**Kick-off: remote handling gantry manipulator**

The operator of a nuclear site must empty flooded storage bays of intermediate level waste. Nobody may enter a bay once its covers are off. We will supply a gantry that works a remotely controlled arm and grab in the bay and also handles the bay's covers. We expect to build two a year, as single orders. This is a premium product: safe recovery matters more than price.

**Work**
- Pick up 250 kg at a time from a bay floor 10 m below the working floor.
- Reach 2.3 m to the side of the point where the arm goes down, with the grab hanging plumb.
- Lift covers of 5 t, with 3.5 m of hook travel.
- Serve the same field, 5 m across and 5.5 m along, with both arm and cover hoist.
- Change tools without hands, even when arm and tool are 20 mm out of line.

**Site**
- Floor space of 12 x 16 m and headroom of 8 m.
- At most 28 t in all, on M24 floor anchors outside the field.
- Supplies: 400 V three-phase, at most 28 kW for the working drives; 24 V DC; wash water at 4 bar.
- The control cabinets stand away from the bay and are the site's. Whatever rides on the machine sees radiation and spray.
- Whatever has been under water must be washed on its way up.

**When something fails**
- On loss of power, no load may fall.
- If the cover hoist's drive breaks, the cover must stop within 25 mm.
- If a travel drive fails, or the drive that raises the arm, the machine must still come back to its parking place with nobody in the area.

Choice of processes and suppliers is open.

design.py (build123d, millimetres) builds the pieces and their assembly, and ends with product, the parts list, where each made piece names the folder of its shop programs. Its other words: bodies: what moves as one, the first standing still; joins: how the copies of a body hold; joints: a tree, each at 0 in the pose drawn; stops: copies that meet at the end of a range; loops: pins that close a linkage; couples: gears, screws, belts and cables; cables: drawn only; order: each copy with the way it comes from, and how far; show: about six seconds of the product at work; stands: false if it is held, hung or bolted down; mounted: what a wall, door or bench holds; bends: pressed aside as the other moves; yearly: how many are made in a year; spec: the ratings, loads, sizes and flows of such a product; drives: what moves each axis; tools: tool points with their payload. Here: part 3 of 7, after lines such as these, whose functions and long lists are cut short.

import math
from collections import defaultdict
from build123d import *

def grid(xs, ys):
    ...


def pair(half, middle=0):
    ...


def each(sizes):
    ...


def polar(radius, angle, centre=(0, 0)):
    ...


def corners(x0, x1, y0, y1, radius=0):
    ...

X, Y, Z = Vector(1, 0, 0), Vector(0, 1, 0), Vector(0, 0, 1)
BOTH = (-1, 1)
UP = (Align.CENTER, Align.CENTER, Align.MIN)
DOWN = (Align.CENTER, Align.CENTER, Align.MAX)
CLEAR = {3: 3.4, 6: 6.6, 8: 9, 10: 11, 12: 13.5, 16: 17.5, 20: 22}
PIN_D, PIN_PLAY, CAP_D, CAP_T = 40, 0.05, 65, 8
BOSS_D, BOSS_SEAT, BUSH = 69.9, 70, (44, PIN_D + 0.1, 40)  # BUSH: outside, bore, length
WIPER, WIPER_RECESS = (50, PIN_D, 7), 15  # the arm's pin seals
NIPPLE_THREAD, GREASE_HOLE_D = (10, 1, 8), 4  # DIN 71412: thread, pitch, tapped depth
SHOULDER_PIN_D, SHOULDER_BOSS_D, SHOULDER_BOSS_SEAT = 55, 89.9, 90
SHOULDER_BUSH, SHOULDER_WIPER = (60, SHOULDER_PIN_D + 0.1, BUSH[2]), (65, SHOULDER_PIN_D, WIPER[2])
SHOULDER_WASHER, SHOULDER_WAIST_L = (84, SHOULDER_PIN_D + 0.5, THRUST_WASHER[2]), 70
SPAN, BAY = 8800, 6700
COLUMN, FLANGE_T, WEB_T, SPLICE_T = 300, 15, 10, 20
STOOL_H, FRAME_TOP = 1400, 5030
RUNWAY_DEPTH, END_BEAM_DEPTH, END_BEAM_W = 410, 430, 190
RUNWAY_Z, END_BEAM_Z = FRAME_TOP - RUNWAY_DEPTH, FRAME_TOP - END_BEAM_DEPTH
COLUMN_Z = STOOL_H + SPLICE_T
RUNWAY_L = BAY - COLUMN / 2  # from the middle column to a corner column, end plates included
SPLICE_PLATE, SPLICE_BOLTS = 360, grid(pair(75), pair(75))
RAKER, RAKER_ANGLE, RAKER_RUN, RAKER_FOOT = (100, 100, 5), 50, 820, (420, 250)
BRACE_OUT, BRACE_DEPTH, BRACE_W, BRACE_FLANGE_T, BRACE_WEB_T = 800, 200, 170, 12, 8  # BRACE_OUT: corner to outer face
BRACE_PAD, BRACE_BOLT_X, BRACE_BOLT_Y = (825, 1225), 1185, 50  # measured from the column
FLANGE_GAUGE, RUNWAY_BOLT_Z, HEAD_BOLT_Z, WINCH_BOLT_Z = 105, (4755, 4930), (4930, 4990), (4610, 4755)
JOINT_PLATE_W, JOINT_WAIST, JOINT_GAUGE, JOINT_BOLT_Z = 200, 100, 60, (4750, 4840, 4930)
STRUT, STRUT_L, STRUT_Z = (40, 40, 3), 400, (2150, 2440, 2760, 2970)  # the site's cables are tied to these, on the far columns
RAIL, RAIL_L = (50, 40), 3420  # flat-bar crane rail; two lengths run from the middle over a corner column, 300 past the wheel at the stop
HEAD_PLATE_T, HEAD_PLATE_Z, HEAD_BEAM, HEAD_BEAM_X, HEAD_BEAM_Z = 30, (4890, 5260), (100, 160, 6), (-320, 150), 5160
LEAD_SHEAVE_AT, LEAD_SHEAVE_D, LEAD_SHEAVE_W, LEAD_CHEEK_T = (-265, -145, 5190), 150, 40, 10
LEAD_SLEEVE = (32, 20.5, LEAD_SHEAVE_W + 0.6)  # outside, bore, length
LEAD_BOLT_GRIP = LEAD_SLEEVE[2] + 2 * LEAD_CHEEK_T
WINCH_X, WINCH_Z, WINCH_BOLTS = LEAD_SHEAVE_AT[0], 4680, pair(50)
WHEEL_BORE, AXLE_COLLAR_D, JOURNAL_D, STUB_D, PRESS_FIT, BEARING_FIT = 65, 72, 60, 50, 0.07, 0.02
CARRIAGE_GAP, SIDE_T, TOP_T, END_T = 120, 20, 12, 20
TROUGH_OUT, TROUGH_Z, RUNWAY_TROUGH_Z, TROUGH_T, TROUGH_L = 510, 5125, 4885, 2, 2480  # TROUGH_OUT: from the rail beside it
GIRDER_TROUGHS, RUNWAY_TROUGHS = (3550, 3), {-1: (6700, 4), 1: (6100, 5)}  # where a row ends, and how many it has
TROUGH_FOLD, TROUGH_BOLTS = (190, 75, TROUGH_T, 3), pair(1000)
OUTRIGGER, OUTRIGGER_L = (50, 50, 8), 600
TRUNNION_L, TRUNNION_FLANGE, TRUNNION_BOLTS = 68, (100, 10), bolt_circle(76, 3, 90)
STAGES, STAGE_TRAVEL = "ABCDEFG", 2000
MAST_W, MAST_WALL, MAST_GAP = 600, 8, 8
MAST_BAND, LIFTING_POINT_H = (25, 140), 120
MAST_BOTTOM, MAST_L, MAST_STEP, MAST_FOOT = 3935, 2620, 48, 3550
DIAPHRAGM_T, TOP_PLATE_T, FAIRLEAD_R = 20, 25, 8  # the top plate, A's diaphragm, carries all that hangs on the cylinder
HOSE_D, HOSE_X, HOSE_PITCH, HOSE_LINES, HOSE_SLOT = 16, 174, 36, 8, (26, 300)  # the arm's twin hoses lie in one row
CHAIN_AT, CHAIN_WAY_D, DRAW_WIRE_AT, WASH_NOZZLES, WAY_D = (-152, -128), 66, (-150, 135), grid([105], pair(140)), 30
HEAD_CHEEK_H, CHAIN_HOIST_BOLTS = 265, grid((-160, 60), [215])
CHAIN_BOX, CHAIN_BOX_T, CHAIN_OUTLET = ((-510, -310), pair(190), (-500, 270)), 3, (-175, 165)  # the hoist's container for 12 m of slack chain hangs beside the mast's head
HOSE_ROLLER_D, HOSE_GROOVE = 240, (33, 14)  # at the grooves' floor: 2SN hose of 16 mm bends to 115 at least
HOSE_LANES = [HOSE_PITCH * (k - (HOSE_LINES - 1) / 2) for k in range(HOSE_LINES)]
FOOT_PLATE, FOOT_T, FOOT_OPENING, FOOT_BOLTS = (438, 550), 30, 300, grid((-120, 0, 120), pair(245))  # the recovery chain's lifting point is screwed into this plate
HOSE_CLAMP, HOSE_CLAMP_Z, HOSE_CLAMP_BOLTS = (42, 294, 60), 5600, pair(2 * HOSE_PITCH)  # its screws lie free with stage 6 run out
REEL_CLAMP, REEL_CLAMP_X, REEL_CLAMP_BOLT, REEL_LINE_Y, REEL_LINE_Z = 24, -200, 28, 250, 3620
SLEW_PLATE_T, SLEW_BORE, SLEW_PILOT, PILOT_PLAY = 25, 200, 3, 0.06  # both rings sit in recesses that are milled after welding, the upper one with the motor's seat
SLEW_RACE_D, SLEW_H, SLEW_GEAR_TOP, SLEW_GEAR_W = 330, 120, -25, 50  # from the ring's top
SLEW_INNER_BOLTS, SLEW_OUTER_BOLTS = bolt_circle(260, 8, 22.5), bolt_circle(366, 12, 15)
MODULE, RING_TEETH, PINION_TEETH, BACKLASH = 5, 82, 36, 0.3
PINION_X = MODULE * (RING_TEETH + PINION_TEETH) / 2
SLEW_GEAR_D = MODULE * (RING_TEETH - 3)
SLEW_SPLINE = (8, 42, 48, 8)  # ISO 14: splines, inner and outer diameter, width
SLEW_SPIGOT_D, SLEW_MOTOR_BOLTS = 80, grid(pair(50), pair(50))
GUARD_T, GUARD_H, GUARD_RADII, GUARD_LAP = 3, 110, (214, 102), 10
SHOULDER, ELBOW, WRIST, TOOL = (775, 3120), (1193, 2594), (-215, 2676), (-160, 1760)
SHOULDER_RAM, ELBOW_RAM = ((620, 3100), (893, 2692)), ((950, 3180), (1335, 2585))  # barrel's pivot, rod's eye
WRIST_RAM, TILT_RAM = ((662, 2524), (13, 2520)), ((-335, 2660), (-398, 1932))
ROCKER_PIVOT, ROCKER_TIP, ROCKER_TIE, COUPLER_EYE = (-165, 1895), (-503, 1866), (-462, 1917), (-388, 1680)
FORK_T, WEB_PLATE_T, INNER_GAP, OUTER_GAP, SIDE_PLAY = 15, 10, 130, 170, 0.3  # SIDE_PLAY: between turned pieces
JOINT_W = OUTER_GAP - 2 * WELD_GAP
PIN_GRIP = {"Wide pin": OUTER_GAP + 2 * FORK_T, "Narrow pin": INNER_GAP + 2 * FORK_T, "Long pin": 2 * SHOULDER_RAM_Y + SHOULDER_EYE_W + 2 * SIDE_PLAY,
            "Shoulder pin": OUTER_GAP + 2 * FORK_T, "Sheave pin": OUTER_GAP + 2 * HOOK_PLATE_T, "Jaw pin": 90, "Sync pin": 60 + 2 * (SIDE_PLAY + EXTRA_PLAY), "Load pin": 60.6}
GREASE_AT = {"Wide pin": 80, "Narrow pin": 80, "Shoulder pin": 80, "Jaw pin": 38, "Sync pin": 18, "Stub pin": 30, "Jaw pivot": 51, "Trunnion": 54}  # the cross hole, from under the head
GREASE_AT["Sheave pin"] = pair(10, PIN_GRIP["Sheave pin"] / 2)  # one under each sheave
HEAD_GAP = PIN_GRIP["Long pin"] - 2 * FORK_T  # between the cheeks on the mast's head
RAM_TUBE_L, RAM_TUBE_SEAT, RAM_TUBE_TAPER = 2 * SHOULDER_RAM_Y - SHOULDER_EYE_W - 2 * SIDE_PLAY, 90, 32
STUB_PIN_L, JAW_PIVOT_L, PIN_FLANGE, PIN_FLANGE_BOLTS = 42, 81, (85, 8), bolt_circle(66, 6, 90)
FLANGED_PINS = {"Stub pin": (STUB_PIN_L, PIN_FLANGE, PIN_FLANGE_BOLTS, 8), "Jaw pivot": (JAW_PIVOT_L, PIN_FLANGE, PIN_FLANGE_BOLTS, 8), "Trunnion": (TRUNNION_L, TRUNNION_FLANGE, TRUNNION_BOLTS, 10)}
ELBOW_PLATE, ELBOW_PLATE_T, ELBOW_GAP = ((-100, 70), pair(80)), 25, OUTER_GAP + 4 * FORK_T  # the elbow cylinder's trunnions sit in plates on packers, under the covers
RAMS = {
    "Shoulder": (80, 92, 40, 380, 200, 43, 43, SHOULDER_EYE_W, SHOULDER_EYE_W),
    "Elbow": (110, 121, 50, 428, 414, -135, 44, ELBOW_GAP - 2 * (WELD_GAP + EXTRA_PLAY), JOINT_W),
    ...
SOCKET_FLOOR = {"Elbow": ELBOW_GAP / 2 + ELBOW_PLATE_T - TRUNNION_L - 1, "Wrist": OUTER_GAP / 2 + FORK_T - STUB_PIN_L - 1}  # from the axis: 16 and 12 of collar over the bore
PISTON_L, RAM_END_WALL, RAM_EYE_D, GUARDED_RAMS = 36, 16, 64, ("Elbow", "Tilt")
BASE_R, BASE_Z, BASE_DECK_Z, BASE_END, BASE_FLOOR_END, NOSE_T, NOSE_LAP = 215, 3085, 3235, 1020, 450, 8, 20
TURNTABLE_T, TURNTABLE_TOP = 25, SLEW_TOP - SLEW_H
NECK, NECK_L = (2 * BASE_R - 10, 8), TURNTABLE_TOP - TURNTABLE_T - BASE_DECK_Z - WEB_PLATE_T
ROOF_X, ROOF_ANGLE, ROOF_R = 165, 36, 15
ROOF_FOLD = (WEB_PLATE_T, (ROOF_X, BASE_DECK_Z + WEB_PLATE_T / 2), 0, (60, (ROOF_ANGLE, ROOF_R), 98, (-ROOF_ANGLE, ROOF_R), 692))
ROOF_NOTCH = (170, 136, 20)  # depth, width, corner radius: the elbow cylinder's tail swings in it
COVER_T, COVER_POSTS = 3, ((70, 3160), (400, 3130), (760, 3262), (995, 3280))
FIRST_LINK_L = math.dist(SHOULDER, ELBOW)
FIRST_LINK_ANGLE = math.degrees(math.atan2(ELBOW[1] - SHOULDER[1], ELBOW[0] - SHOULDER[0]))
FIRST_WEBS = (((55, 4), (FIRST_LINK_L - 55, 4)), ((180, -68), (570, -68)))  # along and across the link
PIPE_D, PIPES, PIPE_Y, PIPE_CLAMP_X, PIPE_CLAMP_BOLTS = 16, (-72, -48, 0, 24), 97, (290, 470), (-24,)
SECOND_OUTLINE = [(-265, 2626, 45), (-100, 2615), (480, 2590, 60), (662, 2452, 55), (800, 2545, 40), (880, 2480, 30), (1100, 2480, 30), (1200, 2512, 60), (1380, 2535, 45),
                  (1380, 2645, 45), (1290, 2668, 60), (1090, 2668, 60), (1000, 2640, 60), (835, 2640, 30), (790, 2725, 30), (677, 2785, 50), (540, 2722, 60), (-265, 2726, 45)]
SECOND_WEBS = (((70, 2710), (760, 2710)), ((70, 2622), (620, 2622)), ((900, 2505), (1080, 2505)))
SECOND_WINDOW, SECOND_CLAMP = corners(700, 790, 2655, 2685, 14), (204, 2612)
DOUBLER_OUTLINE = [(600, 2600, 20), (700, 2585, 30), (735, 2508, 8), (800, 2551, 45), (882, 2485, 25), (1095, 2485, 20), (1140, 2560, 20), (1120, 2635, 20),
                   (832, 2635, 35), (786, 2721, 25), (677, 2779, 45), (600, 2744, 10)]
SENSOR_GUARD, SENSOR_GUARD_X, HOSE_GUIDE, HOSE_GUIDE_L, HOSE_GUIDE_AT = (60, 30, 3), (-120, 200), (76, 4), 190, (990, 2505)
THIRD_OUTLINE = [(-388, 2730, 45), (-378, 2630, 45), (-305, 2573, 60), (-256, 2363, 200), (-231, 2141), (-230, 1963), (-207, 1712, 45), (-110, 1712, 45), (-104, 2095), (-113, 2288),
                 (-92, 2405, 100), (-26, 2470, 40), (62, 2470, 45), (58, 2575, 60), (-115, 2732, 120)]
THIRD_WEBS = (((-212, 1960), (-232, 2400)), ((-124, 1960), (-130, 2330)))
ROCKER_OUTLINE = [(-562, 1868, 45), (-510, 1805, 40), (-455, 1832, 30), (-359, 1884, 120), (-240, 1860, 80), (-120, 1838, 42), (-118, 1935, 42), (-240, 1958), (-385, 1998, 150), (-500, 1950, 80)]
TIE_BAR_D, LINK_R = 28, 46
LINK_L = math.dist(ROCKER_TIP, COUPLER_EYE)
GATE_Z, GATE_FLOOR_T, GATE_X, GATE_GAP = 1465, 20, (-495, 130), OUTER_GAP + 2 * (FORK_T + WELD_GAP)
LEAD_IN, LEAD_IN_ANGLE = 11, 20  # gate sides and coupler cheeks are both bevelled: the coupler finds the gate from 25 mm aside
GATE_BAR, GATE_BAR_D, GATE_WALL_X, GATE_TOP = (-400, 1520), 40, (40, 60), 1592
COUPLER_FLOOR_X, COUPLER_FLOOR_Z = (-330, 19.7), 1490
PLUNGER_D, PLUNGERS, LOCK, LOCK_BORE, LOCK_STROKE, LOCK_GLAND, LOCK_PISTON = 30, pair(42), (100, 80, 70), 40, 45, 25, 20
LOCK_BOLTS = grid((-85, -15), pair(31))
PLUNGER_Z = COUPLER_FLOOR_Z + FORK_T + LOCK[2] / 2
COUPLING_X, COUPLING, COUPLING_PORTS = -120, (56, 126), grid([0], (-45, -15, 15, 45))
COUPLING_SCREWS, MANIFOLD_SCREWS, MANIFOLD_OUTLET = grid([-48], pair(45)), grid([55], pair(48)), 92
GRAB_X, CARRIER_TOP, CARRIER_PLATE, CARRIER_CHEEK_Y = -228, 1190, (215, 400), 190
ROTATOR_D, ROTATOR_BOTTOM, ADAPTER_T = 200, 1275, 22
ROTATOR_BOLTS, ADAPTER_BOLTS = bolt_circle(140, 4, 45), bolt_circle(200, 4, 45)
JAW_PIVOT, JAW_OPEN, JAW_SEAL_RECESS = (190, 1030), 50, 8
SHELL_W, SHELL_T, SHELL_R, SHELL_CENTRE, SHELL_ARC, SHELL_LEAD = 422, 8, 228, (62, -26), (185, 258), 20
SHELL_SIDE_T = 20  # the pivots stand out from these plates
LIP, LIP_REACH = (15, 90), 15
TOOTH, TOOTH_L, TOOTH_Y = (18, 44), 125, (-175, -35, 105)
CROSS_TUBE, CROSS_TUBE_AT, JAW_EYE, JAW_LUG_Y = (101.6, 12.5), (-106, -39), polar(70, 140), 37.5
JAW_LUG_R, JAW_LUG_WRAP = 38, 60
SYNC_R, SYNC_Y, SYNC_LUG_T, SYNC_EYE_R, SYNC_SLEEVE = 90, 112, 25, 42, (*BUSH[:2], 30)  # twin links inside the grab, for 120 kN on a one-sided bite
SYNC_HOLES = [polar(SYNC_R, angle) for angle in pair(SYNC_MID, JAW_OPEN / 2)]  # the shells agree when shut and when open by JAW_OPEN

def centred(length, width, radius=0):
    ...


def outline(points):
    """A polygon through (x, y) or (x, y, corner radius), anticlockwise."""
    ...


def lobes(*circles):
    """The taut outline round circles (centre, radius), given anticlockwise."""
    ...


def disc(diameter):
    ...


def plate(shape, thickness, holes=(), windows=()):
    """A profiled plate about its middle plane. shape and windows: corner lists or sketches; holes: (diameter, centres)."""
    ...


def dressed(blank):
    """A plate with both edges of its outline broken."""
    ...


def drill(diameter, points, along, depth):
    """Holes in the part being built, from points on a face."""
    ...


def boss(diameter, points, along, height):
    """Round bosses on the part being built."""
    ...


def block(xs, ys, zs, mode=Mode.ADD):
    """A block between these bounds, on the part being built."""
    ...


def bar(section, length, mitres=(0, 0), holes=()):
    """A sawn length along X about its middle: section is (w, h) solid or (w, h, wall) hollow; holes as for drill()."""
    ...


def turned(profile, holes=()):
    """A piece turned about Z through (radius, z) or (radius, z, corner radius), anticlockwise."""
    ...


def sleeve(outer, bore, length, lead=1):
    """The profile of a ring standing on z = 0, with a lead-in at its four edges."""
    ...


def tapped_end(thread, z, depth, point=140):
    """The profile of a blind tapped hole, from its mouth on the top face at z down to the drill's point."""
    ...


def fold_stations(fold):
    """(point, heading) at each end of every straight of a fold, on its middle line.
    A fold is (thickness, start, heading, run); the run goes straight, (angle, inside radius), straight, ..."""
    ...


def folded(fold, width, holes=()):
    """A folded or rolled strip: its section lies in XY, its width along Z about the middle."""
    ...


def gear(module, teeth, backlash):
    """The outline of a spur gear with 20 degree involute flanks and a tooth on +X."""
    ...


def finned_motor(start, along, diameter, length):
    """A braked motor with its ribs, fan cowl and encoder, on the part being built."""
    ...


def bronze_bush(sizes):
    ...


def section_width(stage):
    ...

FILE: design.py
def make_chain_hoist():
    """The second means of lifting the mast, with a chute to its chain container; placed from the mast's top plate."""
    ((back, front), (_, half), (floor, rim)), t, (outlet, underside) = CHAIN_BOX, CHAIN_BOX_T, CHAIN_OUTLET
    case = outline([(-195, underside, 20), (95, underside, 20), (95, 270, 20), (20, 430, 50), (-160, 430, 50), (-195, 270, 20)])
    with BuildPart() as part:
        block(*CHAIN_BOX)
        block((front, outlet), pair(HEAD_GAP / 2 - t), (underside, rim))
        block((back + t, front - t), pair(half - t), (floor + t, rim), Mode.SUBTRACT)
        block((front - t, outlet), pair(HEAD_GAP / 2 - 2 * t), (underside + t, rim), Mode.SUBTRACT)
        with BuildSketch(Plane.XZ):
            add(case)
        extrude(amount=HEAD_GAP / 2, both=True)
        finned_motor((-70, HEAD_GAP / 2, 355), Y, 160, 320)
        boss(150, [(-70, -HEAD_GAP / 2, 350)], -Y, 50)
        for s in BOTH:
            drill(20, [(x, s * HEAD_GAP / 2, z) for x, z in CHAIN_HOIST_BOLTS], -Y * s, 30)
    return part.part


def make_wash_nozzle():
    tip = -TOP_PLATE_T - 6
    return turned([(2, tip), (6, tip), (6, -TOP_PLATE_T), (8, -TOP_PLATE_T), (8, 0), (13, 0), (13, 14), (7, 14), (7, 45), (2, 45)])


def make_lifting_point():
    with BuildPart() as part:
        Cylinder(15, FOOT_T, align=DOWN)
        Cylinder(32, 30, align=UP)
        with BuildSketch(Plane.YZ):
            with Locations((0, LIFTING_POINT_H - 52)):
                Circle(52)
                Circle(28, mode=Mode.SUBTRACT)
        extrude(amount=12, both=True)
    return part.part


def hose_wall_x():
    return section_width(len(STAGES) - 1) / 2 - MAST_WALL


def make_hose_clamp():
    """Its back is x = 0, on the inside of the last section's wall."""
    depth, width, height = HOSE_CLAMP
    with BuildPart() as part:
        block((-depth, 0), pair(width / 2), pair(height / 2))
        with BuildSketch():
            with Locations(*grid([HOSE_X - hose_wall_x()], HOSE_LANES)):
                SlotOverall(HOSE_GROOVE[0], HOSE_D + 0.5, rotation=90)
        extrude(amount=height / 2, both=True, mode=Mode.SUBTRACT)
        drill(8, [(0, y, 0) for y in HOSE_CLAMP_BOLTS], -X, 12)
    return part.part


def make_reel_clamp():
    """Stands on the foot plate at z = 0; the line passes along X."""
    half, height = REEL_CLAMP / 2, REEL_LINE_Z - MAST_FOOT
    with BuildPart() as part:
        block(pair(half), pair(half), (0, height + half))
        block((0, REEL_CLAMP_BOLT + half), pair(half), (0, 8))
        drill(10.5, [(-half, 0, height)], X, REEL_CLAMP)
        drill(CLEAR[8], [(REEL_CLAMP_BOLT, 0, 0)], Z, 8)
    return part.part


def make_foot_plate():
    clamps = grid([REEL_CLAMP_X + REEL_CLAMP_BOLT], pair(REEL_LINE_Y))
    return plate(centred(*FOOT_PLATE, 20), FOOT_T, [(FOOT_OPENING, [(0, 0)]), (16, FOOT_BOLTS), (30, [CHAIN_AT]), (8, [DRAW_WIRE_AT, *clamps])])


# ---------------------------------------------------------------- Slew


def slew_plate_blank():
    y, nose = FOOT_PLATE[1] / 2, PINION_X + GUARD_RADII[1] + 12
    shape = [(-228, -y, 30), (170, -y, 60), (nose, -85, 50), (nose, 85, 50), (170, y, 60), (-228, y, 30)]
    holes = [(SLEW_BORE, [(0, 0)]), (CLEAR[16], SLEW_INNER_BOLTS + FOOT_BOLTS), (SLEW_SPIGOT_D, [(PINION_X, 0)]), (10, [(PINION_X + x, y) for x, y in SLEW_MOTOR_BOLTS])]
    return plate(shape, SLEW_PLATE_T, holes)


def piloted(blank, diameter, face):
    """A plate with a slewing ring's recess in the face at this height."""
    with BuildPart() as part:
        add(blank)
        drill(diameter + PILOT_PLAY, [(0, 0, face)], -Z * math.copysign(1, face), SLEW_PILOT)
    return part.part


def make_slew_plate():
    return piloted(slew_plate_blank(), SLEW_RACE_D, -SLEW_PLATE_T / 2)


def guard_section():
    ring, pinion = GUARD_RADII
    lean = math.degrees(math.asin((ring - pinion) / PINION_X))
    return (GUARD_T, (-ring - GUARD_T / 2, 0), -90, (GUARD_LAP, (90 + lean, ring), PINION_X * math.cos(math.radians(lean)), (90 - lean, pinion), GUARD_LAP))


def make_slew_guard():
    return folded(guard_section(), GUARD_H)


def make_slewing_race():
    r, low = SLEW_RACE_D / 2, 10 - SLEW_H
    profile = [(SLEW_BORE / 2, low), (r, low), (r, -85), (r + 6, -80), (r + 6, -60), (r, -55), (r, SLEW_PILOT - 1), (r - 1, SLEW_PILOT), (SLEW_BORE / 2, SLEW_PILOT)]
    return turned(profile, [(16, [(x, y, SLEW_PILOT) for x, y in SLEW_INNER_BOLTS], -Z, 38)])


def make_slewing_gear():
    r, body, low = SLEW_RACE_D / 2 + 0.1, SLEW_GEAR_D / 2, -SLEW_H - SLEW_PILOT
    ring = turned([(r, low), (body - 1, low), (body, low + 1), (body, SLEW_GEAR_TOP), (r, SLEW_GEAR_TOP), (r, -55), (r + 6, -60), (r + 6, -80), (r, -85)])
    teeth = gear(MODULE, RING_TEETH, BACKLASH)
    with BuildPart() as part:
        with BuildSketch(Plane.XY.offset(SLEW_GEAR_TOP)):
            add(teeth)
            Circle(body - 1, mode=Mode.SUBTRACT)
        extrude(amount=SLEW_GEAR_W, dir=-Z)
        add(ring)
        drill(CLEAR[12], [(x, y, low) for x, y in SLEW_OUTER_BOLTS], Z, SLEW_H)
    return part.part


def pinion_section():
    bore, tip = SLEW_SPLINE[1] / 2, MODULE * (PINION_TEETH / 2 + 1)
    return [(bore + 1, 0), (tip, 0), (tip, SLEW_GEAR_W), (bore + 1, SLEW_GEAR_W), (bore, SLEW_GEAR_W - 1), (bore, 1)]


def make_slew_pinion():
    teeth, blank, (count, _, outer, width) = gear(MODULE, PINION_TEETH, BACKLASH), turned(pinion_section()), SLEW_SPLINE
    with BuildPart() as part:
        add(blank)
        extrude(teeth, amount=SLEW_GEAR_W, dir=Z, mode=Mode.INTERSECT)
        with PolarLocations(outer / 4, count):
            Box(outer / 2, width, SLEW_GEAR_W, align=UP, mode=Mode.SUBTRACT)
    return part.part


def make_slew_motor():
    """Its flange stands on z = 0."""
    with BuildPart() as part:
        block(pair(65), pair(65), (0, 15))
        boss(SLEW_SPIGOT_D - PILOT_PLAY, [(0, 0, 0)], -Z, 12)
        boss(112, [(0, 0, 15)], Z, 120)
        boss(90, [(0, 0, 135)], Z, 75)
        block(pair(30), (30, 70), (140, 200))
        drill(CLEAR[10], [(x, y, 0) for x, y in SLEW_MOTOR_BOLTS], Z, 15)
        drill(55.1, [(0, 0, -12)], Z, 100)
    return part.part


def make_slew_motor_shaft():
    shoulder, (count, inner, outer, width) = SLEW_GEAR_TOP - SLEW_PLATE_T, SLEW_SPLINE
    with BuildPart() as part:
        boss(55, [(0, 0, shoulder)], Z, 87.9 - shoulder)
        boss(inner - 0.02, [(0, 0, shoulder)], -Z, SLEW_GEAR_W)
        with Locations((0, 0, shoulder)), PolarLocations(outer / 4, count):
            Box(outer / 2 - 0.6, width - 0.04, SLEW_GEAR_W - 1, align=DOWN)
        drill(16, [(0, 0, shoulder - SLEW_GEAR_W)], Z, 28)
    return part.part


# ---------------------------------------------------------------- Pins, bushes and cylinders


def about(origin, points):
    return [(p[0] - origin[0], p[1] - origin[1], *p[2:]) for p in points]


def swung(point, angle):
    return polar(math.hypot(*point), math.degrees(math.atan2(point[1], point[0])) + angle)


def pin_diameter(name):
    return SHOULDER_PIN_D if name == "Shoulder pin" else PIN_D


def pin_section(name, stock=0):
    """The head bears on z = 0; a cap screwed to the tip keeps the pin in its fork. stock is left for grinding."""
    r, grip = (pin_diameter(name) - PIN_PLAY) / 2, PIN_GRIP[name]
    return [(0, -CAP_T), (CAP_D / 2 - 1.5, -CAP_T), (CAP_D / 2, 1.5 - CAP_T), (CAP_D / 2, 0), (r + stock, 0), (r + stock, grip - 1 - stock), (r - 1, grip), *tapped_end(16, grip, 28)]


def greased(name, pin, head_t):
    """A pin with its nipple's thread, the drilling along it and the cross hole into its bush."""
    (thread, pitch, tapped_to), outlets = NIPPLE_THREAD, each(GREASE_AT[name])
    core, end = (thread - pitch) / 2, max(outlets) + GREASE_HOLE_D
    way = turned([(0, -head_t), (thread / 2, -head_t), (thread / 2, tapped_to - head_t), (core, tapped_to - head_t), (core, end), (0, end + 0.6 * core)])
    with BuildPart() as part:
        add(pin)
        add(way, mode=Mode.SUBTRACT)
        drill(GREASE_HOLE_D, [(0, 0, outlet) for outlet in outlets], Y, pin_diameter(name))
    return part.part


def make_headed_pin(name):
    """Hardened to 40 HRC, ground and plated. The long pin has no grease way: the eyes on it have nipples of their own."""
    pin = turned(pin_section(name))
    return greased(name, pin, CAP_T) if name in GREASE_AT else pin


def make_grease_nipple():
    with BuildPart() as part:
        Cylinder(NIPPLE_THREAD[0] / 2, 5.5, align=DOWN)
        Box(11, 11, 14, align=UP)
        boss(4.5, [(0, 0, 9)], -Y, 12)
        with Locations((0, -12, 9)):
            Sphere(3.25)
    return part.part


def make_pin_cap():
    return turned(sleeve(CAP_D, CLEAR[16], CAP_T, 0.5))


def flanged_pin_section(name, stock=0):
    """The flange bears on z = 0."""
    r, (length, (flange_d, flange_t), *_) = (PIN_D - PIN_PLAY) / 2, FLANGED_PINS[name]
    return [(0, -flange_t), (flange_d / 2 - 1, -flange_t), (flange_d / 2, 1 - flange_t), (flange_d / 2, 0), (r + stock, 0), (r + stock, length - 1 - stock), (r - 1, length), (0, length)]


def make_flanged_pin(name):
    """Hardened, ground and plated like the headed pins."""
    _, (_, flange_t), screws, thread = FLANGED_PINS[name]
    return greased(name, turned(flanged_pin_section(name), [(CLEAR[thread], [(x, y, 0) for x, y in screws], -Z, flange_t)]), flange_t)


def flange_holes(centre):
    return (8, [(centre[0] + x, centre[1] + z) for x, z in PIN_FLANGE_BOLTS])


def sealed_boss(length, recess, outer=BOSS_D, bush=BUSH, wiper=WIPER, waist=()):
    """Holds its bushes, and a wiper seal at each end."""
    seal_r, seat_r = wiper[0] / 2, bush[0] / 2
    end = [(seat_r, recess + 1), (seat_r + 1, recess), (seal_r, recess), (seal_r, 1), (seal_r + 1, 0), (outer / 2 - 1, 0), (outer / 2, 1), *waist]
    return turned(end + [(r, length - z) for r, z in reversed(end)])


def make_arm_boss():
    return sealed_boss(JOINT_W, WIPER_RECESS)


def make_shoulder_boss():
    """The elbow cylinder's tail swings past its waist."""
    start, step = (JOINT_W - SHOULDER_WAIST_L) / 2, (SHOULDER_BOSS_D - BOSS_D) / 2
    return sealed_boss(JOINT_W, WIPER_RECESS, SHOULDER_BOSS_D, SHOULDER_BUSH, SHOULDER_WIPER, [(SHOULDER_BOSS_D / 2, start - step), (BOSS_D / 2, start)])


def make_jaw_boss():
    return sealed_boss(BUSH[2] + 2 * JAW_SEAL_RECESS, JAW_SEAL_RECESS)


def make_wiper_seal():
    return turned(sleeve(*WIPER, 0.6))


def make_shoulder_wiper_seal():
    outer, bore, width = SHOULDER_WIPER
    return turned(sleeve(outer + PRESS_FIT, bore, width, 0.6))


def make_ram_tube():
    """Carries the shoulder cylinders' overhung eyes, at 150 MPa under relief pressure; it tapers to clear their barrels."""
    end = [(PIN_D / 2, 1), (PIN_D / 2 + 1, 0), (BOSS_D / 2, 0), (RAM_TUBE_SEAT / 2 - 0.05, RAM_TUBE_TAPER)]
    return turned(end + [(r, RAM_TUBE_L - z) for r, z in reversed(end)])


def make_bush():
    return bronze_bush(BUSH)

def make_shoulder_bush():
    return bronze_bush(SHOULDER_BUSH)


def make_ram_barrel(name):
    """Lies along X from its pivot, whose axis is Z: an eye, or a collar with two bushed sockets where the barrel reaches behind it."""
    bore, barrel, rod, closed, stroke, start, neck, width, _ = RAMS[name]
    floor = SOCKET_FLOOR.get(name, 0)
    with BuildPart() as part:
        boss(barrel, [(start, 0, 0)], X, closed - neck - start)
        if floor:
            boss(2 * floor - 2, [(-RAM_EYE_D / 2 - 1, 0, 0)], X, RAM_EYE_D + 2)
        else:
            block((0, start + 5), pair(22), pair(min(width, 60) / 2 - 2))
        Cylinder(RAM_EYE_D / 2, width)
        for s in BOTH:
            drill(PIN_D + 0.1, [(0, 0, s * width / 2)], -Z * s, width / 2 - floor)
        drill(bore, [(start + RAM_END_WALL, 0, 0)], X, stroke + PISTON_L)
        drill(rod + 0.1, [(start + RAM_END_WALL, 0, 0)], X, closed - start)
    return part.part


def make_ram_rod(name):
    """Its eye is the origin; piston, and on exposed rods a guard sleeve, lie toward -X."""
    bore, barrel, rod, closed, _, start, neck, _, width = RAMS[name]
    piston = start + RAM_END_WALL - closed
    with BuildPart() as part:
        if name in GUARDED_RAMS:
            boss(barrel + 6, [(6 - neck, 0, 0)], -X, closed - neck - 60)
            drill(barrel + 2, [(2 - neck, 0, 0)], -X, closed)
        boss(bore - 0.1, [(piston, 0, 0)], X, PISTON_L)
        boss(rod, [(piston, 0, 0)], X, -piston)
        Cylinder(RAM_EYE_D / 2, width)
        Cylinder((PIN_D + 0.1) / 2, width, mode=Mode.SUBTRACT)
    return part.part


# ---------------------------------------------------------------- Arm base


def turntable_blank():
    return plate(disc(2 * BASE_R), TURNTABLE_T, [(SLEW_BORE, [(0, 0)]), (12, SLEW_OUTER_BOLTS)])


def make_turntable():
    return piloted(turntable_blank(), SLEW_GEAR_D, TURNTABLE_T / 2)


def make_base_neck():
    return tube(NECK, NECK_L)


def tube(section, length):
    with BuildPart() as part:
        with BuildSketch(Plane.YZ):
            Circle(section[0] / 2)
            if len(section) > 1:
                Circle(section[0] / 2 - section[1], mode=Mode.SUBTRACT)
        extrude(amount=length / 2, both=True)
    return part.part


def round_ended(length):
    with BuildSketch() as sketch:
        Circle(BASE_R)
        with Locations((-BASE_R + (length + BASE_R) / 2, 0)):
            Rectangle(length + BASE_R, 2 * BASE_R, mode=Mode.INTERSECT)
        Rectangle(length, 2 * BASE_R, align=(Align.MIN, Align.CENTER))
    return sketch.sketch


def make_base_deck():
    return plate(round_ended(ROOF_X), WEB_PLATE_T, [(OUTER_GAP - 20, [(0, 0)])])


def make_base_floor():
    return plate(round_ended(BASE_FLOOR_END), WEB_PLATE_T, windows=[corners(40, 300, *pair(60), 50)])


def make_base_roof():
    (depth, width, radius), ((end, _), _) = ROOF_NOTCH, fold_stations(ROOF_FOLD)[-1]
    blank, window = folded(ROOF_FOLD, 2 * BASE_R), outline(corners(*pair(depth, end), *pair(width / 2), radius))
    with BuildPart() as part:
        add(blank)
        with BuildSketch(Plane.XZ.offset(-BASE_DECK_Z)):
            add(window)
        extrude(amount=-100, mode=Mode.SUBTRACT)
    return part.part


def nose_plate_section():
    return (NOSE_T, (NOSE_LAP, BASE_R - 3 - NOSE_T / 2), 180, (NOSE_LAP, (180, BASE_R - 3 - NOSE_T), NOSE_LAP))


def make_base_nose():
    eye = Vector(*polar(1, 222))
    return folded(nose_plate_section(), BASE_DECK_Z - BASE_Z, [(56, [eye * BASE_R + Z * 20], -eye, 30)])


def roof_underside(drop):
    """The two knees under the roof, with their radii."""
    t, stations = ROOF_FOLD[0], fold_stations(ROOF_FOLD)
    lead = math.tan(math.radians(ROOF_ANGLE / 2))
    (x0, z0), (x1, z1) = stations[1][0], stations[4][0]
    return [(x1 - ROOF_R * lead, z1 - t / 2 - drop, ROOF_R), (x0 + (ROOF_R + t) * lead, z0 - t / 2 - drop, ROOF_R + t)]


def make_base_cheek():
    """Its origin is on the mast's axis, at the base's underside."""
    knees, x, lug = roof_underside(0), SHOULDER[0], SHOULDER_RAM[0][0]
    shape = [(-150, BASE_Z), (lug - 115, BASE_Z, 30), (lug - 50, BASE_Z - 57, 60), (x + 45, BASE_Z - 50, 70), (x + 115, BASE_Z, 30), (BASE_END, BASE_Z, 8), (BASE_END, knees[0][1]), *knees, (-150, BASE_DECK_Z)]
    origin = (0, BASE_Z)
    holes = [(SHOULDER_PIN_D, about(origin, [SHOULDER])), (RAM_TUBE_SEAT, about(origin, SHOULDER_RAM[:1]))]
    return plate(about(origin, shape), FORK_T, holes, [about(origin, corners(150, 340, BASE_Z + 35, BASE_DECK_Z - 25, 35)), elbow_slot(about(origin, ELBOW_RAM)[0])])


def elbow_ram_angle():
    (ax, az), (bx, bz) = ELBOW_RAM
    return math.degrees(math.atan2(bz - az, bx - ax))


def elbow_slot(pivot):
    """The elbow cylinder's sockets come in through it."""
    with BuildSketch() as slot:
        with Locations(polar(100, elbow_ram_angle(), pivot)):
            SlotCenterToCenter(200, RAM_EYE_D + 8, rotation=elbow_ram_angle())
    return slot.sketch


def make_elbow_packer():
    return plate(corners(*ELBOW_PLATE[0], *ELBOW_PLATE[1], 20), FORK_T, windows=[elbow_slot((0, 0))])


def make_elbow_plate():
    return plate(corners(*ELBOW_PLATE[0], *ELBOW_PLATE[1], 20), ELBOW_PLATE_T, [(PIN_D, [(0, 0)]), (10, TRUNNION_BOLTS)])


def make_base_cover():
    """Its two windows give a way to the hose couplings and the elbow cylinder's pin."""
    knees, origin = roof_underside(3), (0, BASE_Z)
    shape = [(NOSE_LAP + 2, BASE_Z + 2, 5), (BASE_END, BASE_Z + 2, 10), (BASE_END, knees[0][1], 10), *knees, (NOSE_LAP + 2, BASE_DECK_Z - 3, 5)]
    drop = lobes(((535, 3205 - BASE_Z), 48), ((640, 3248 - BASE_Z), 27))
    return plate(about(origin, shape), COVER_T, [(CLEAR[8], about(origin, COVER_POSTS)), (90, about(origin, [(948, 3170)]))], [drop])


# ---------------------------------------------------------------- Links


def first_eye():
    return swung(about(SHOULDER, SHOULDER_RAM)[1], -FIRST_LINK_ANGLE)


def make_first_side():
    """About the shoulder, X toward the elbow."""
    (x, y), end = first_eye(), FIRST_LINK_L
    shape = [(-68, -64, 55), (170, -92, 60), (x - 52, y - 65, 55), (x + 58, y - 65, 55), (570, -92, 60), (end + 54, -50, 45), (end + 54, 56, 45), (end - 25, 54, 40), (end - 70, 36, 60), (120, 42, 80), (60, 66, 80), (-68, 70, 55)]
    return plate(shape, FORK_T, [(SHOULDER_BOSS_SEAT, [(0, 0)]), (BOSS_SEAT, [(end, 0)]), (RAM_TUBE_SEAT, [(x, y)]), (8, grid(PIPE_CLAMP_X, PIPE_CLAMP_BOLTS))])


def web_plate(ends, gap):
    """Closes a link between its side plates."""
    return plate(centred(math.dist(*ends), gap), WEB_PLATE_T)


def make_first_back():
    return web_plate(FIRST_WEBS[0], INNER_GAP)


def make_first_belly():
    return web_plate(FIRST_WEBS[1], INNER_GAP)


def make_pipe_clamp():
    with BuildPart() as part:
        block(pair(14), (PIPES[0] - 13, PIPES[-1] + 13), (0, 30))
        drill(PIPE_D + 0.5, [(-14, y, PIPE_Y - INNER_GAP / 2 - FORK_T) for y in PIPES], X, 28)
        drill(CLEAR[8], [(0, y, 0) for y in PIPE_CLAMP_BOLTS], Z, 30)
    return part.part


def make_second_side():
    holes = [(PIN_D, about(ELBOW, [ELBOW, WRIST, ELBOW_RAM[1], WRIST_RAM[0]])), flange_holes(about(ELBOW, WRIST_RAM)[0]), (8, about(ELBOW, [SECOND_CLAMP]))]
    return dressed(plate(about(ELBOW, SECOND_OUTLINE), FORK_T, holes, [about(ELBOW, SECOND_WINDOW)]))


def make_second_doubler():
    """Welded all round over the neck, where the link is no box: 140 MPa with the payload at full reach"""
    return plate(about(ELBOW, DOUBLER_OUTLINE), FORK_T, windows=[about(ELBOW, SECOND_WINDOW)])


def make_second_top():
    return web_plate(SECOND_WEBS[0], OUTER_GAP)


def make_second_bottom():
    return web_plate(SECOND_WEBS[1], OUTER_GAP)


def make_second_tie():
    return web_plate(SECOND_WEBS[2], OUTER_GAP)


def make_sensor_guard():
    return bar(SENSOR_GUARD, SENSOR_GUARD_X[1] - SENSOR_GUARD_X[0])


def make_hose_guide():
    return tube(HOSE_GUIDE, HOSE_GUIDE_L)


def make_third_side():
    holes = [(BOSS_SEAT, about(WRIST, [WRIST, ROCKER_PIVOT, TOOL])), (PIN_D, about(WRIST, [WRIST_RAM[1], TILT_RAM[0]]))]
    return dressed(plate(about(WRIST, THIRD_OUTLINE), FORK_T, holes))


def make_third_back():
    return web_plate(THIRD_WEBS[0], INNER_GAP)


def make_third_front():
    return web_plate(THIRD_WEBS[1], INNER_GAP)


def make_rocker_side():
    return dressed(plate(about(ROCKER_PIVOT, ROCKER_OUTLINE), FORK_T, [(PIN_D, about(ROCKER_PIVOT, [ROCKER_PIVOT, ROCKER_TIP, TILT_RAM[1]]))]))


def make_tie_bar():
    return tube((TIE_BAR_D,), OUTER_GAP)


def make_link_side():
    shape = [(-LINK_R, -LINK_R, 45), (60, -LINK_R, 20), (80, -30, 20), (LINK_L - 80, -30, 20), (LINK_L - 60, -LINK_R, 20), (LINK_L + LINK_R, -LINK_R, 45)]
    return dressed(plate(shape + [(x, -y, r) for x, y, r in reversed(shape)], WEB_PLATE_T, [(BOSS_SEAT, [(0, 0), (LINK_L, 0)])]))


# ---------------------------------------------------------------- Coupler, rotator and grab


def with_lead_in(blank, edge, inward, face):
    """Bevels a plate along its edge at y = edge. inward: the side of the edge on which the metal lies; face: the face that is cut back."""
    top, run = face * FORK_T / 2, inward * LEAD_IN / math.tan(math.radians(LEAD_IN_ANGLE))
    with BuildPart() as part:
        add(blank)
        with BuildSketch(Plane.YZ):
            Polygon((edge, top), (edge, top - face * LEAD_IN), (edge + run, top), align=None)
        extrude(amount=1000, both=True, mode=Mode.SUBTRACT)
    return part.part


def coupler_cheek_blank():
    """Its mouth hooks over the gate's bar."""
    (x, z), mouth, end = GATE_BAR, GATE_BAR_D / 2 + 0.2, GATE_WALL_X[0] - 0.3
    shape = [(x - 30, GATE_Z + 16), (x, GATE_Z), (end - 6, GATE_Z), (end, z), (end, 1602, 15), (-140, 1828, 44), (-245, 1716, 60), (-438, 1730, 42), (-445, z + mouth, 8),
             (x + mouth, z + mouth, mouth - 0.5), (x + mouth, z - mouth, mouth - 0.5), (x - 30, z - mouth)]
    return dressed(plate(about(TOOL, shape), FORK_T, [(PIN_D, about(TOOL, [TOOL, COUPLER_EYE]))]))


def make_coupler_cheek(face):
    return with_lead_in(coupler_cheek_blank(), GATE_Z - TOOL[1], 1, face)


def make_coupler_floor():
    x = COUPLING_X - COUPLER_FLOOR_X[1]
    screws = [(a, y + b) for y in PLUNGERS for a, b in LOCK_BOLTS] + about((-x, 0), COUPLING_SCREWS)
    window = corners(*pair(COUPLING[0] / 2 + 2, x), *pair(COUPLING[1] / 2 + 2), 4)
    return plate(corners(COUPLER_FLOOR_X[0] - COUPLER_FLOOR_X[1], 0, *pair(OUTER_GAP / 2)), FORK_T, [(8, screws)], [window])


def lock_wall(width, bottom):
    return plate(corners(*pair(width / 2), bottom - PLUNGER_Z, GATE_TOP - PLUNGER_Z), GATE_WALL_X[1] - GATE_WALL_X[0], [(PLUNGER_D + 1, grid(PLUNGERS, [0]))])


def make_coupler_wall():
    return lock_wall(OUTER_GAP, COUPLER_FLOOR_Z + FORK_T)


def make_lock_cylinder():
    """Its face is x = 0, its bore on the X axis between the screws."""
    length, width, height = LOCK
    with BuildPart() as part:
        block((-length, 0), pair(width / 2), pair(height / 2))
        drill(PLUNGER_D + 0.1, [(0, 0, 0)], -X, LOCK_GLAND)
        drill(LOCK_BORE, [(-LOCK_GLAND, 0, 0)], -X, LOCK_STROKE + LOCK_PISTON)
        drill(CLEAR[8], [(x, y, -height / 2) for x, y in LOCK_BOLTS], Z, height)
    return part.part


def make_lock_plunger():
    """Run out along Z from the cylinder's face; its nose draws the gate into line."""
    r, piston, back = PLUNGER_D / 2, LOCK_BORE / 2 - 0.05, -LOCK_GLAND - LOCK_PISTON
    return turned([(0, back), (piston, back), (piston, -LOCK_GLAND), (r, -LOCK_GLAND), (r, LOCK_STROKE - 10), (r - 4, LOCK_STROKE), (0, LOCK_STROKE)])


def make_coupler_manifold():
    """Its flange lies on the coupler's floor at z = 0, and its sockets look down through it."""
    w, length = COUPLING
    with BuildPart() as part:
        block(pair(w / 2), pair(length / 2), (-FORK_T, 55))
        block((COUPLING_SCREWS[0][0] - 12, 0), pair(length / 2), (0, 8))
        drill(26, [(x, y, -FORK_T) for x, y in COUPLING_PORTS], Z, 8)
        drill(CLEAR[8], [(x, y, 0) for x, y in COUPLING_SCREWS], Z, 8)
    return part.part


def make_gate_manifold():
    """Stands on the gate's floor at z = 0; its outlet goes down through it."""
    w, length = COUPLING
    with BuildPart() as part:
        block((-w / 2, MANIFOLD_OUTLET + 30), pair(length / 2), (0, 20))
        boss(20, [(x, y, 0) for x, y in COUPLING_PORTS], Z, COUPLER_FLOOR_Z - GATE_Z + 8)
        boss(48, [(MANIFOLD_OUTLET, 0, 0)], -Z, GATE_FLOOR_T)
        drill(8, [(x, y, 0) for x, y in MANIFOLD_SCREWS], Z, 16)
    return part.part


def make_gate_floor():
    holes = [(CLEAR[16], ROTATOR_BOLTS), (50, [(COUPLING_X + MANIFOLD_OUTLET - GRAB_X, 0)]), (CLEAR[8], about((GRAB_X - COUPLING_X, 0), MANIFOLD_SCREWS))]
    return dressed(plate(corners(GATE_X[0] - GRAB_X, GATE_X[1] - GRAB_X, *pair(GATE_GAP / 2 + FORK_T + 6), 8), GATE_FLOOR_T, holes))


def gate_side_blank():
    shape = [(GATE_X[0], GATE_Z), (GATE_X[1], GATE_Z), (200, 1495, 15), (195, 1552, 15), (77, GATE_TOP, 40), (-435, GATE_TOP, 15)]
    slots = [about(GATE_BAR, corners(*pair(28, x), *pair(9, z), 8)) for x, z in ((-330, 1492), (-105, 1492), (120, 1525))]
    return dressed(plate(about(GATE_BAR, shape), FORK_T, [(GATE_BAR_D + 0.3, [(0, 0)])], slots))


def make_gate_side(face):
    return with_lead_in(gate_side_blank(), GATE_TOP - GATE_BAR[1], -1, face)


def make_gate_bar():
    return tube((GATE_BAR_D,), GATE_GAP + 2 * FORK_T + 12)


def make_gate_wall():
    return lock_wall(GATE_GAP, GATE_Z)


def make_rotator():
    """Its top face is z = 0."""
    r, low = ROTATOR_D / 2, ROTATOR_BOTTOM - GATE_Z + GATE_FLOOR_T
    body = turned([(45.1, low), (r, low, 40), (r, 0), (0, 0), (0, low + 90.1), (55.1, low + 90.1), (55.1, low + 49.9), (45.1, low + 49.9)], [(16, [(x, y, 0) for x, y in ROTATOR_BOLTS], -Z, 28)])
    with BuildPart() as part:
        add(body)
        block((r - 20, r + 18), pair(40), (-75, -15))
    return part.part


def make_rotator_shaft():
    """With its four-hole adapter, which stands on z = 0."""
    low = ROTATOR_BOTTOM - CARRIER_TOP
    profile = [(0, 0), (122, 0), (122, ADAPTER_T), (75, ADAPTER_T), (70, 65), (45, 72), (45, low + 50), (55, low + 50), (55, low + 90), (0, low + 90)]
    body = turned(profile, [(CLEAR[16], [(x, y, 0) for x, y in ADAPTER_BOLTS], Z, ADAPTER_T)])
    with BuildPart() as part:
        add(body)
        boss(26, [(-175, 0, 52)], X, 350)
    return part.part


def make_carrier_top():
    return dressed(plate(centred(*CARRIER_PLATE, 6), FORK_T, [(CLEAR[16], ADAPTER_BOLTS)]))


def make_carrier_cheek():
    """About the middle between the shells' pivots."""
    x, top = JAW_PIVOT[0], CARRIER_TOP - FORK_T - JAW_PIVOT[1]
    half = [(75, -65, 60), (x + 52, -50, 45), (x + 52, 48, 45), (CARRIER_PLATE[0] / 2, 75, 25), (CARRIER_PLATE[0] / 2, top)]
    return dressed(plate([(0, -160, 30), *half, *((-p[0], *p[1:]) for p in reversed(half))], SIDE_T, [(BOSS_SEAT, grid(pair(x), [0])), (30, [(0, -58)])]))


def make_short_boss():
    return turned(sleeve(BOSS_D, BUSH[0], BUSH[2]))


def lip_point(back, out=0):
    """On the shell's outside, this far back from where the lips meet."""
    heading, knee = SHELL_ARC[1] + 90, polar(SHELL_R, SHELL_ARC[1], SHELL_CENTRE)
    reach = (JAW_PIVOT[0] - knee[0]) / math.cos(math.radians(heading))
    return polar(out, SHELL_ARC[1], polar(reach - back, heading, knee))


def shell_section():
    first, last = SHELL_ARC
    start = polar(SHELL_LEAD, first - 90, polar(SHELL_R - SHELL_T / 2, first, SHELL_CENTRE))
    return (SHELL_T, start, first + 90, (SHELL_LEAD, (last - first, SHELL_R - SHELL_T), math.dist(polar(SHELL_R, last, SHELL_CENTRE), lip_point(LIP_REACH))))


def make_shell_plate():
    return folded(shell_section(), SHELL_W)


def make_shell_side():
    first, last = SHELL_ARC
    heel = polar(SHELL_R / math.cos(math.radians(last - first) / 2), (first + last) / 2, SHELL_CENTRE)
    shape = [(*polar(55, first - 90, polar(SHELL_R, first, SHELL_CENTRE)), 20), (*heel, SHELL_R), lip_point(2), (JAW_PIVOT[0] - 2, -10, 30), (135, 95, 30), (-50, 98, 30)]
    return dressed(plate(shape, SHELL_SIDE_T, [(PIN_D, [(0, 0)]), flange_holes((0, 0)), (20, [CROSS_TUBE_AT])]))  # the last drains the cross tube


def make_shell_lip():
    return bar(LIP[::-1], SHELL_W + 2 * SHELL_SIDE_T)


def make_tooth():
    return bar(TOOTH, TOOTH_L, (0, 55))


def make_cross_tube():
    return tube(CROSS_TUBE, SHELL_W)


def make_jaw_lug():
    """A saddle on the cross tube."""
    heading = math.degrees(math.atan2(JAW_EYE[1] - CROSS_TUBE_AT[1], JAW_EYE[0] - CROSS_TUBE_AT[0]))
    horns, saddle_r, eye_r = pair(JAW_LUG_WRAP, heading), CROSS_TUBE[0] / 2, JAW_LUG_R
    with BuildSketch() as shape:
        with BuildLine():
            Polyline(polar(saddle_r, horns[0], CROSS_TUBE_AT), polar(saddle_r + 6, horns[0], CROSS_TUBE_AT), polar(eye_r, heading - 80, JAW_EYE))
            ThreePointArc(*(polar(eye_r, heading + angle, JAW_EYE) for angle in (-80, 0, 80)))
            Polyline(polar(eye_r, heading + 80, JAW_EYE), polar(saddle_r + 6, horns[1], CROSS_TUBE_AT), polar(saddle_r, horns[1], CROSS_TUBE_AT))
            ThreePointArc(*(polar(saddle_r, angle, CROSS_TUBE_AT) for angle in (horns[1], heading, horns[0])))
        make_face()
    return plate(shape.sketch, FORK_T, [(PIN_D, [JAW_EYE])])


def sync_pins():
    """The synchronising link's pins on the left and the right shell, as they stand open."""
    (ax, az), (bx, bz) = (swung(hole, -JAW_OPEN) for hole in SYNC_HOLES)
    return (ax - JAW_PIVOT[0], az + JAW_PIVOT[1]), (JAW_PIVOT[0] - bx, bz + JAW_PIVOT[1])


def make_sync_lug():
    """A saddle on the cross tube. It serves both shells: the left one uses its lower eye, the right one its upper."""
    with BuildSketch() as seat:
        with Locations(CROSS_TUBE_AT):
            Circle(CROSS_TUBE[0] / 2)
    rim = lobes((CROSS_TUBE_AT, SYNC_EYE_R), *((hole, SYNC_EYE_R) for hole in SYNC_HOLES))
    return plate(rim, SYNC_LUG_T, [(SYNC_SLEEVE[0], SYNC_HOLES)], [seat.sketch])


def make_sync_link():
    ends = [(0, 0), (math.dist(*sync_pins()), 0)]
    return plate(lobes((ends[0], JAW_LUG_R), (ends[1], JAW_LUG_R)), FORK_T, [(PIN_D, ends)])


def make_sync_sleeve():
    return bronze_bush(SYNC_SLEEVE)


# ---------------------------------------------------------------- Putting it together

places, bodies = defaultdict(list), defaultdict(list, frame=[])
joins, joints, stops, loops, couples, drives, bends = ([] for _ in range(7))


def listed(vector):
    return [round(v, 4) + 0 for v in vector]


def at(origin, x=X, z=Z):
    return Plane(origin, x_dir=x, z_dir=z).location


def toward(origin, z):
    return Plane(origin, z_dir=z).location


def side(x=0, y=0, z=0):
    """A plate standing in XZ: its own x along X, its own y up."""
    return at((x, y, z), X, -Y)


def across(x=0, y=0, z=0):
    """A plate standing in YZ: its own x along Y, its own y up."""
    return at((x, y, z), Y, X)


def copies(name, piece):
    return [place * piece for place in places[name]]


class Bench:
    """A sub-assembly in a frame of its own: it places copies, and notes their body, their joins and the way they go in."""

    def __init__(self, name, body, frame=Location(), steps=None):
        self.name, self.body, self.frame, self.steps = name, body, frame, [] if steps is None else steps

    def within(self, place=Location(), body=None):
        """The same bench, seen from another place or for another body."""
        return Bench(self.name, body or self.body, self.frame * place, self.steps)

    def aside(self, name, place=Location(), body=None):
        """A further bench, for a group that is built first and then put in."""
        return Bench(name, body or self.body, self.frame * place)

    def point(self, *point):
        return listed((self.frame * Pos(*point)).position)

    def way(self, vector):
        return listed((self.frame * Pos(Vector(vector))).position - self.frame.position)

    def place(self, piece, place, body=None, **joined):
        places[piece].append(self.frame * place)
        copy = f"{piece}-{len(places[piece])}"
        bodies[body or self.body].append(copy)
        joins.extend([copy, other, how] for how, others in joined.items() for other in ([others] if isinstance(others, str) else others))
        return copy

    def step(self, names, way, travel, **more):
        """way: the side that they come from, or a list of moves from their place outward."""
        move = {"path": [self.way(v) for v in way]} if isinstance(way, list) else {"from": self.way(way), "travel": travel}
        self.steps.append({"put": list(names), **(move if self.steps else {}), **more})

    def put(self, piece, place, way=Z, travel=500, body=None, **joined):
        copy = self.place(piece, place, body, **joined)
        self.step([copy], way, travel)
        return copy

    def take(self, group, way=Z, travel=1000, **more):
        self.steps.append({"group": group.name, "steps": group.steps})
        self.step(["@" + group.name], way, travel, **more)

    def screw(self, d, length, points, way, grip=None, kind="Bolt", body=None, aside=(None, None), more=5, nut="Nut"):
        """Screws whose heads bear at these points and face this way; with a grip, a nut on each.
        aside, for screw and nut: in a recess they are brought in sideways, from their own side of the bench's middle."""
        for point in map(Vector, points):
            items = [(f"{kind} M{d}x{length}", point, way, length)] + ([(f"{nut} M{d}", point - way * grip, -way, length - grip)] if grip else [])
            for (piece, seat, out, travel), shift in zip(items, aside):
                moves = [out * (travel + more), shift * math.copysign(1, point.dot(shift))] if shift else out
                self.put(piece, toward(seat, out), moves, travel + more, body)

    def joint(self, name, kind, on, moves, point, axis, span=None, **more):
        joints.append({"name": name, "type": kind, "on": on, "moves": moves, "at": self.point(*point), "axis": self.way(axis), **({"range": list(span)} if span else {}), **more})


def stop(joint, value, *between):
    stops.append({"joint": joint, "at": value, "between": list(between)})


def drive(joint, by, rated, peak, speed, **more):
    drives.append({"joint": joint, "by": list(by), "rated": rated, "peak": peak, "speed": speed, "brake": True, **more})


def fit_pin(bench, point, name, washers=None, aside=None, washer="Thrust washer"):
    """A headed pin from -Y through a fork at (x, z), with its nipple, cap and screw. washers: the side from which thrust washers are slid in first."""
    (x, z), grip = point, PIN_GRIP[name]
    for s in BOTH if washers else ():
        bench.put(washer, toward((x, s * (grip / 2 - FORK_T), z), -Y * s), washers, 120)
    bench.put(name, toward((x, -grip / 2, z), Y), [-Y * (grip + 5), aside] if aside else -Y, grip + 20)
    if name in GREASE_AT:
        bench.put("Grease nipple", side(x, -grip / 2 - CAP_T, z), -Y, 10)
    bench.put("Pin cap", toward((x, grip / 2, z), Y), Y, 20)
    bench.screw(16, 30, [(x, grip / 2 + CAP_T, z)], Y)


def fit_flanged_pin(bench, place, name, wall, washer_way):
    """Through a wall whose outside is at this place, with a thrust washer behind the wall."""
    here, (length, (_, flange_t), screws, thread) = bench.within(place), FLANGED_PINS[name]
    bench.put("Thrust washer", place * toward((0, 0, -wall), -Z), washer_way, 200)
    here.put(name, Rot(0, 180, 0), Z, length + 10)
    here.screw(thread, {8: 20, 10: 25}[thread], [(x, y, flange_t) for x, y in screws], Z)
    here.put("Grease nipple", Pos(0, 0, flange_t), Z, 10)


site = Bench("site", "frame")


def add_raker(bench, face, post):
    """A raker from a stool's face at x = face down to its foot plate."""
    rise = RAKER_RUN * math.tan(math.radians(RAKER_ANGLE))
    raker = bench.put("Raker", at((face + RAKER_RUN / 2, 0, FLANGE_T + rise / 2), (RAKER_RUN, 0, -rise), Y), X, weld=post)
    return bench.put("Raker foot", Pos(face + RAKER_RUN, 0, FLANGE_T / 2), X, weld=raker)


def add_brace(bench, face, top, post):
    """A knee brace from a column's face at x = face up to a beam's underside at z = top; its flanges and web are welded first."""
    knee = bench.aside(f"brace {len(places['Brace web']) + 1}", Pos(face, 0, top - FLANGE_T))
    slope = at((0, 0, 0), X + Z, Y)
    web = knee.put("Brace web", slope, weld=post)
    outer = knee.put("Brace outer flange", slope * Pos(0, BRACE_OUT - BRACE_FLANGE_T / 2), X, weld=[web, post])
    inner = knee.put("Brace inner flange", slope * Pos(0, BRACE_OUT - BRACE_DEPTH + BRACE_FLANGE_T / 2), Z, weld=[web, post])
    knee.put("Brace pad", Pos(0, 0, FLANGE_T / 2), weld=[web, outer, inner])
    bench.take(knee, X, 500)


def build_column(sx, sy):
    """A stool and its column; +X points into the frame. sy is 0 for a middle column."""
    here = site.within(Pos(sx * SPAN / 2, sy * BAY) * Rot(0, 0, 90 + 90 * sx))
    along = sx * sy  # which way the runway leaves a corner column
    label, inset = f"{'left' if sx < 0 else 'right'} {('near', 'middle', 'far')[sy + 1]}", (COLUMN - FLANGE_T) / 2

    stool = here.aside(label + " stool")
    base = stool.put("Base plate", Pos(0, 0, SPLICE_T / 2))
    web = stool.put("Stool web", side(z=STOOL_H / 2), weld=base)
    flanges = [stool.put("Stool flange", across(s * inset, 0, STOOL_H / 2), weld=[base, web]) for s in BOTH]
    stool.put("Splice plate", Pos(0, 0, STOOL_H - SPLICE_T / 2), weld=[web, *flanges])
    grounded.extend([base, add_raker(stool, COLUMN / 2, flanges[1])])
    if sy > 0:
        grounded.append(add_raker(stool.within(Rot(0, 0, 90 * along)), WEB_T / 2, web))
    here.take(stool)

    column = here.aside(label + " column")
    kind = "Corner" if sy else "Middle"
    foot = column.put("Splice plate", Pos(0, 0, COLUMN_Z - SPLICE_T / 2))
    web = column.put(f"{kind} web", across(z=COLUMN_Z), X, weld=foot)
    flanges = {s: column.put(f"{kind} flange", side(0, s * inset, COLUMN_Z), Y * s, weld=[foot, web]) for s in BOTH}
    for s in [along] if sy else BOTH:
        add_brace(column.within(Rot(0, 0, 90 * s)), COLUMN / 2, RUNWAY_Z, flanges[s])
    for z in STRUT_Z if sy > 0 else ():
        column.put("Cable strut", Pos((COLUMN - STRUT_L) / 2, along * (COLUMN + STRUT[0]) / 2, z), Y * along, weld=flanges[along])
    if sy:
        add_brace(column, WEB_T / 2, END_BEAM_Z, web)
    else:
        column.put("Splice plate", Pos(0, 0, RUNWAY_Z - SPLICE_T / 2), weld=[web, *flanges.values()])
    here.take(column)
    here.screw(20, 65, [(x, y, COLUMN_Z) for x, y in SPLICE_BOLTS], Z, grip=2 * SPLICE_T, aside=(X * COLUMN, None))


def build_runway_beam(sx, sy):
    """One span of a runway; +X points from the middle column to the corner. Gives its two rails."""
    here = site.within(Pos(sx * SPAN / 2, 0, RUNWAY_Z) * Rot(0, 0, 90 * sy))
    beam = here.aside(f"runway beam {len(places['Runway web']) + 1}")
    bottom = beam.put("Runway bottom flange", Pos(0, 0, FLANGE_T / 2))
    web = beam.put("Runway web", side(), weld=bottom)
    top = beam.put("Runway top flange", Pos(0, 0, RUNWAY_DEPTH - FLANGE_T / 2), weld=web)
    beam.put("Runway joint plate", across(FLANGE_T / 2), -X, weld=[bottom, web, top])
    beam.put("Runway end plate", across(RUNWAY_L - FLANGE_T / 2), X, weld=[bottom, web, top])
    rails = [beam.put("Runway rail", Pos(RAIL_L * k / 2, 0, RUNWAY_DEPTH + RAIL[1] / 2), weld=top) for k in (1, 3)]
    outward = -Y * sx * sy
    for y in (sy * (middle + dy) for middle in trough_middles(RUNWAY_TROUGHS[sx]) for dy in TROUGH_BOLTS):
        if y > 0:
            beam.put("Outrigger", at(Vector(y, 0, RUNWAY_TROUGH_Z - RUNWAY_Z - OUTRIGGER[1] / 2) + outward * (WEB_T + OUTRIGGER_L) / 2, -outward), outward, weld=web)
    here.take(beam)
    rows, sideways = [z - RUNWAY_Z for z in RUNWAY_BOLT_Z], (Y * COLUMN, Y * COLUMN)
    here.screw(20, 60, [(x, y, FLANGE_T) for x, y in SPLICE_BOLTS if x > 0], Z, grip=FLANGE_T + SPLICE_T, aside=sideways)
    here.screw(20, 55, [(RUNWAY_L - FLANGE_T, y, z) for y, z in grid(pair(FLANGE_GAUGE), rows)], -X, grip=2 * FLANGE_T, aside=sideways)
    here.screw(20, 55, [(x, y, -FLANGE_T) for x, y in grid([COLUMN / 2 + BRACE_BOLT_X, RUNWAY_L - BRACE_BOLT_X], pair(BRACE_BOLT_Y))], -Z, grip=2 * FLANGE_T, aside=sideways)
    if sy > 0:
        here.screw(20, 55, [(FLANGE_T, y, z) for y, z in about((0, RUNWAY_Z), grid(pair(JOINT_GAUGE), JOINT_BOLT_Z))], X, grip=2 * FLANGE_T, aside=sideways)
    return rails

def build_head(sx, sy):
    """End stop, lead sheave and recovery winch on a corner column's outer flange. Gives the stop plate."""
    here = site.within(Pos(sx * SPAN / 2, sy * (BAY + COLUMN / 2)))
    out, inward = Y * sy, -sx
    beam_y = sy * (HEAD_PLATE_T + HEAD_BEAM[0] / 2)
    pin = Vector(inward * LEAD_SHEAVE_AT[0], beam_y + sy * LEAD_SHEAVE_AT[1], LEAD_SHEAVE_AT[2])
    head = here.aside(f"column head {len(places['Head plate']) + 1}")
    stop_plate = head.put("Head plate", at((0, sy * HEAD_PLATE_T / 2, sum(HEAD_PLATE_Z) / 2), Z, out))
    beam = head.put("Head beam", Pos(inward * sum(HEAD_BEAM_X) / 2, beam_y, HEAD_BEAM_Z), out, weld=stop_plate)
    for s in BOTH:
        head.put("Lead cheek", at((pin.X + sx * s * (LEAD_BOLT_GRIP - LEAD_CHEEK_T) / 2, beam_y, HEAD_BEAM_Z), out, X * sy), X * sx, weld=beam)
    sheave = head.aside(f"lead sheave {len(places['Lead sheave']) + 1}", toward(pin, X))
    sheave.put("Lead sheave", Location(), body=sheave.name)
    sheave.put("Lead sleeve", Pos(0, 0, -LEAD_SLEEVE[2] / 2), travel=60)
    sheave.joint(sheave.name, "hinge", head.body, sheave.name, (0, 0, 0), Z)
    head.take(sheave, -out, 500)
    head.screw(20, 90, [pin + X * sx * LEAD_BOLT_GRIP / 2], X * sx, grip=LEAD_BOLT_GRIP)
    here.take(head, out)
    here.screw(20, 70, [(x, sy * HEAD_PLATE_T, z) for x, z in grid(pair(FLANGE_GAUGE), HEAD_BOLT_Z)], out, grip=HEAD_PLATE_T + FLANGE_T, aside=(None, X * COLUMN))
    here.put("Winch plate", at((0, sy * FLANGE_T / 2, WINCH_Z), X * inward, -Y * inward), out)
    here.screw(20, 55, [(sx * FLANGE_GAUGE, sy * FLANGE_T, z) for z in WINCH_BOLT_Z], out, grip=2 * FLANGE_T)
    here.put("Recovery winch", at((inward * WINCH_X, 0, WINCH_Z), X, -out), X * sx)
    here.screw(12, 30, [(inward * WINCH_X, sy * FLANGE_T, WINCH_Z + z) for z in WINCH_BOLTS], out)
    return stop_plate
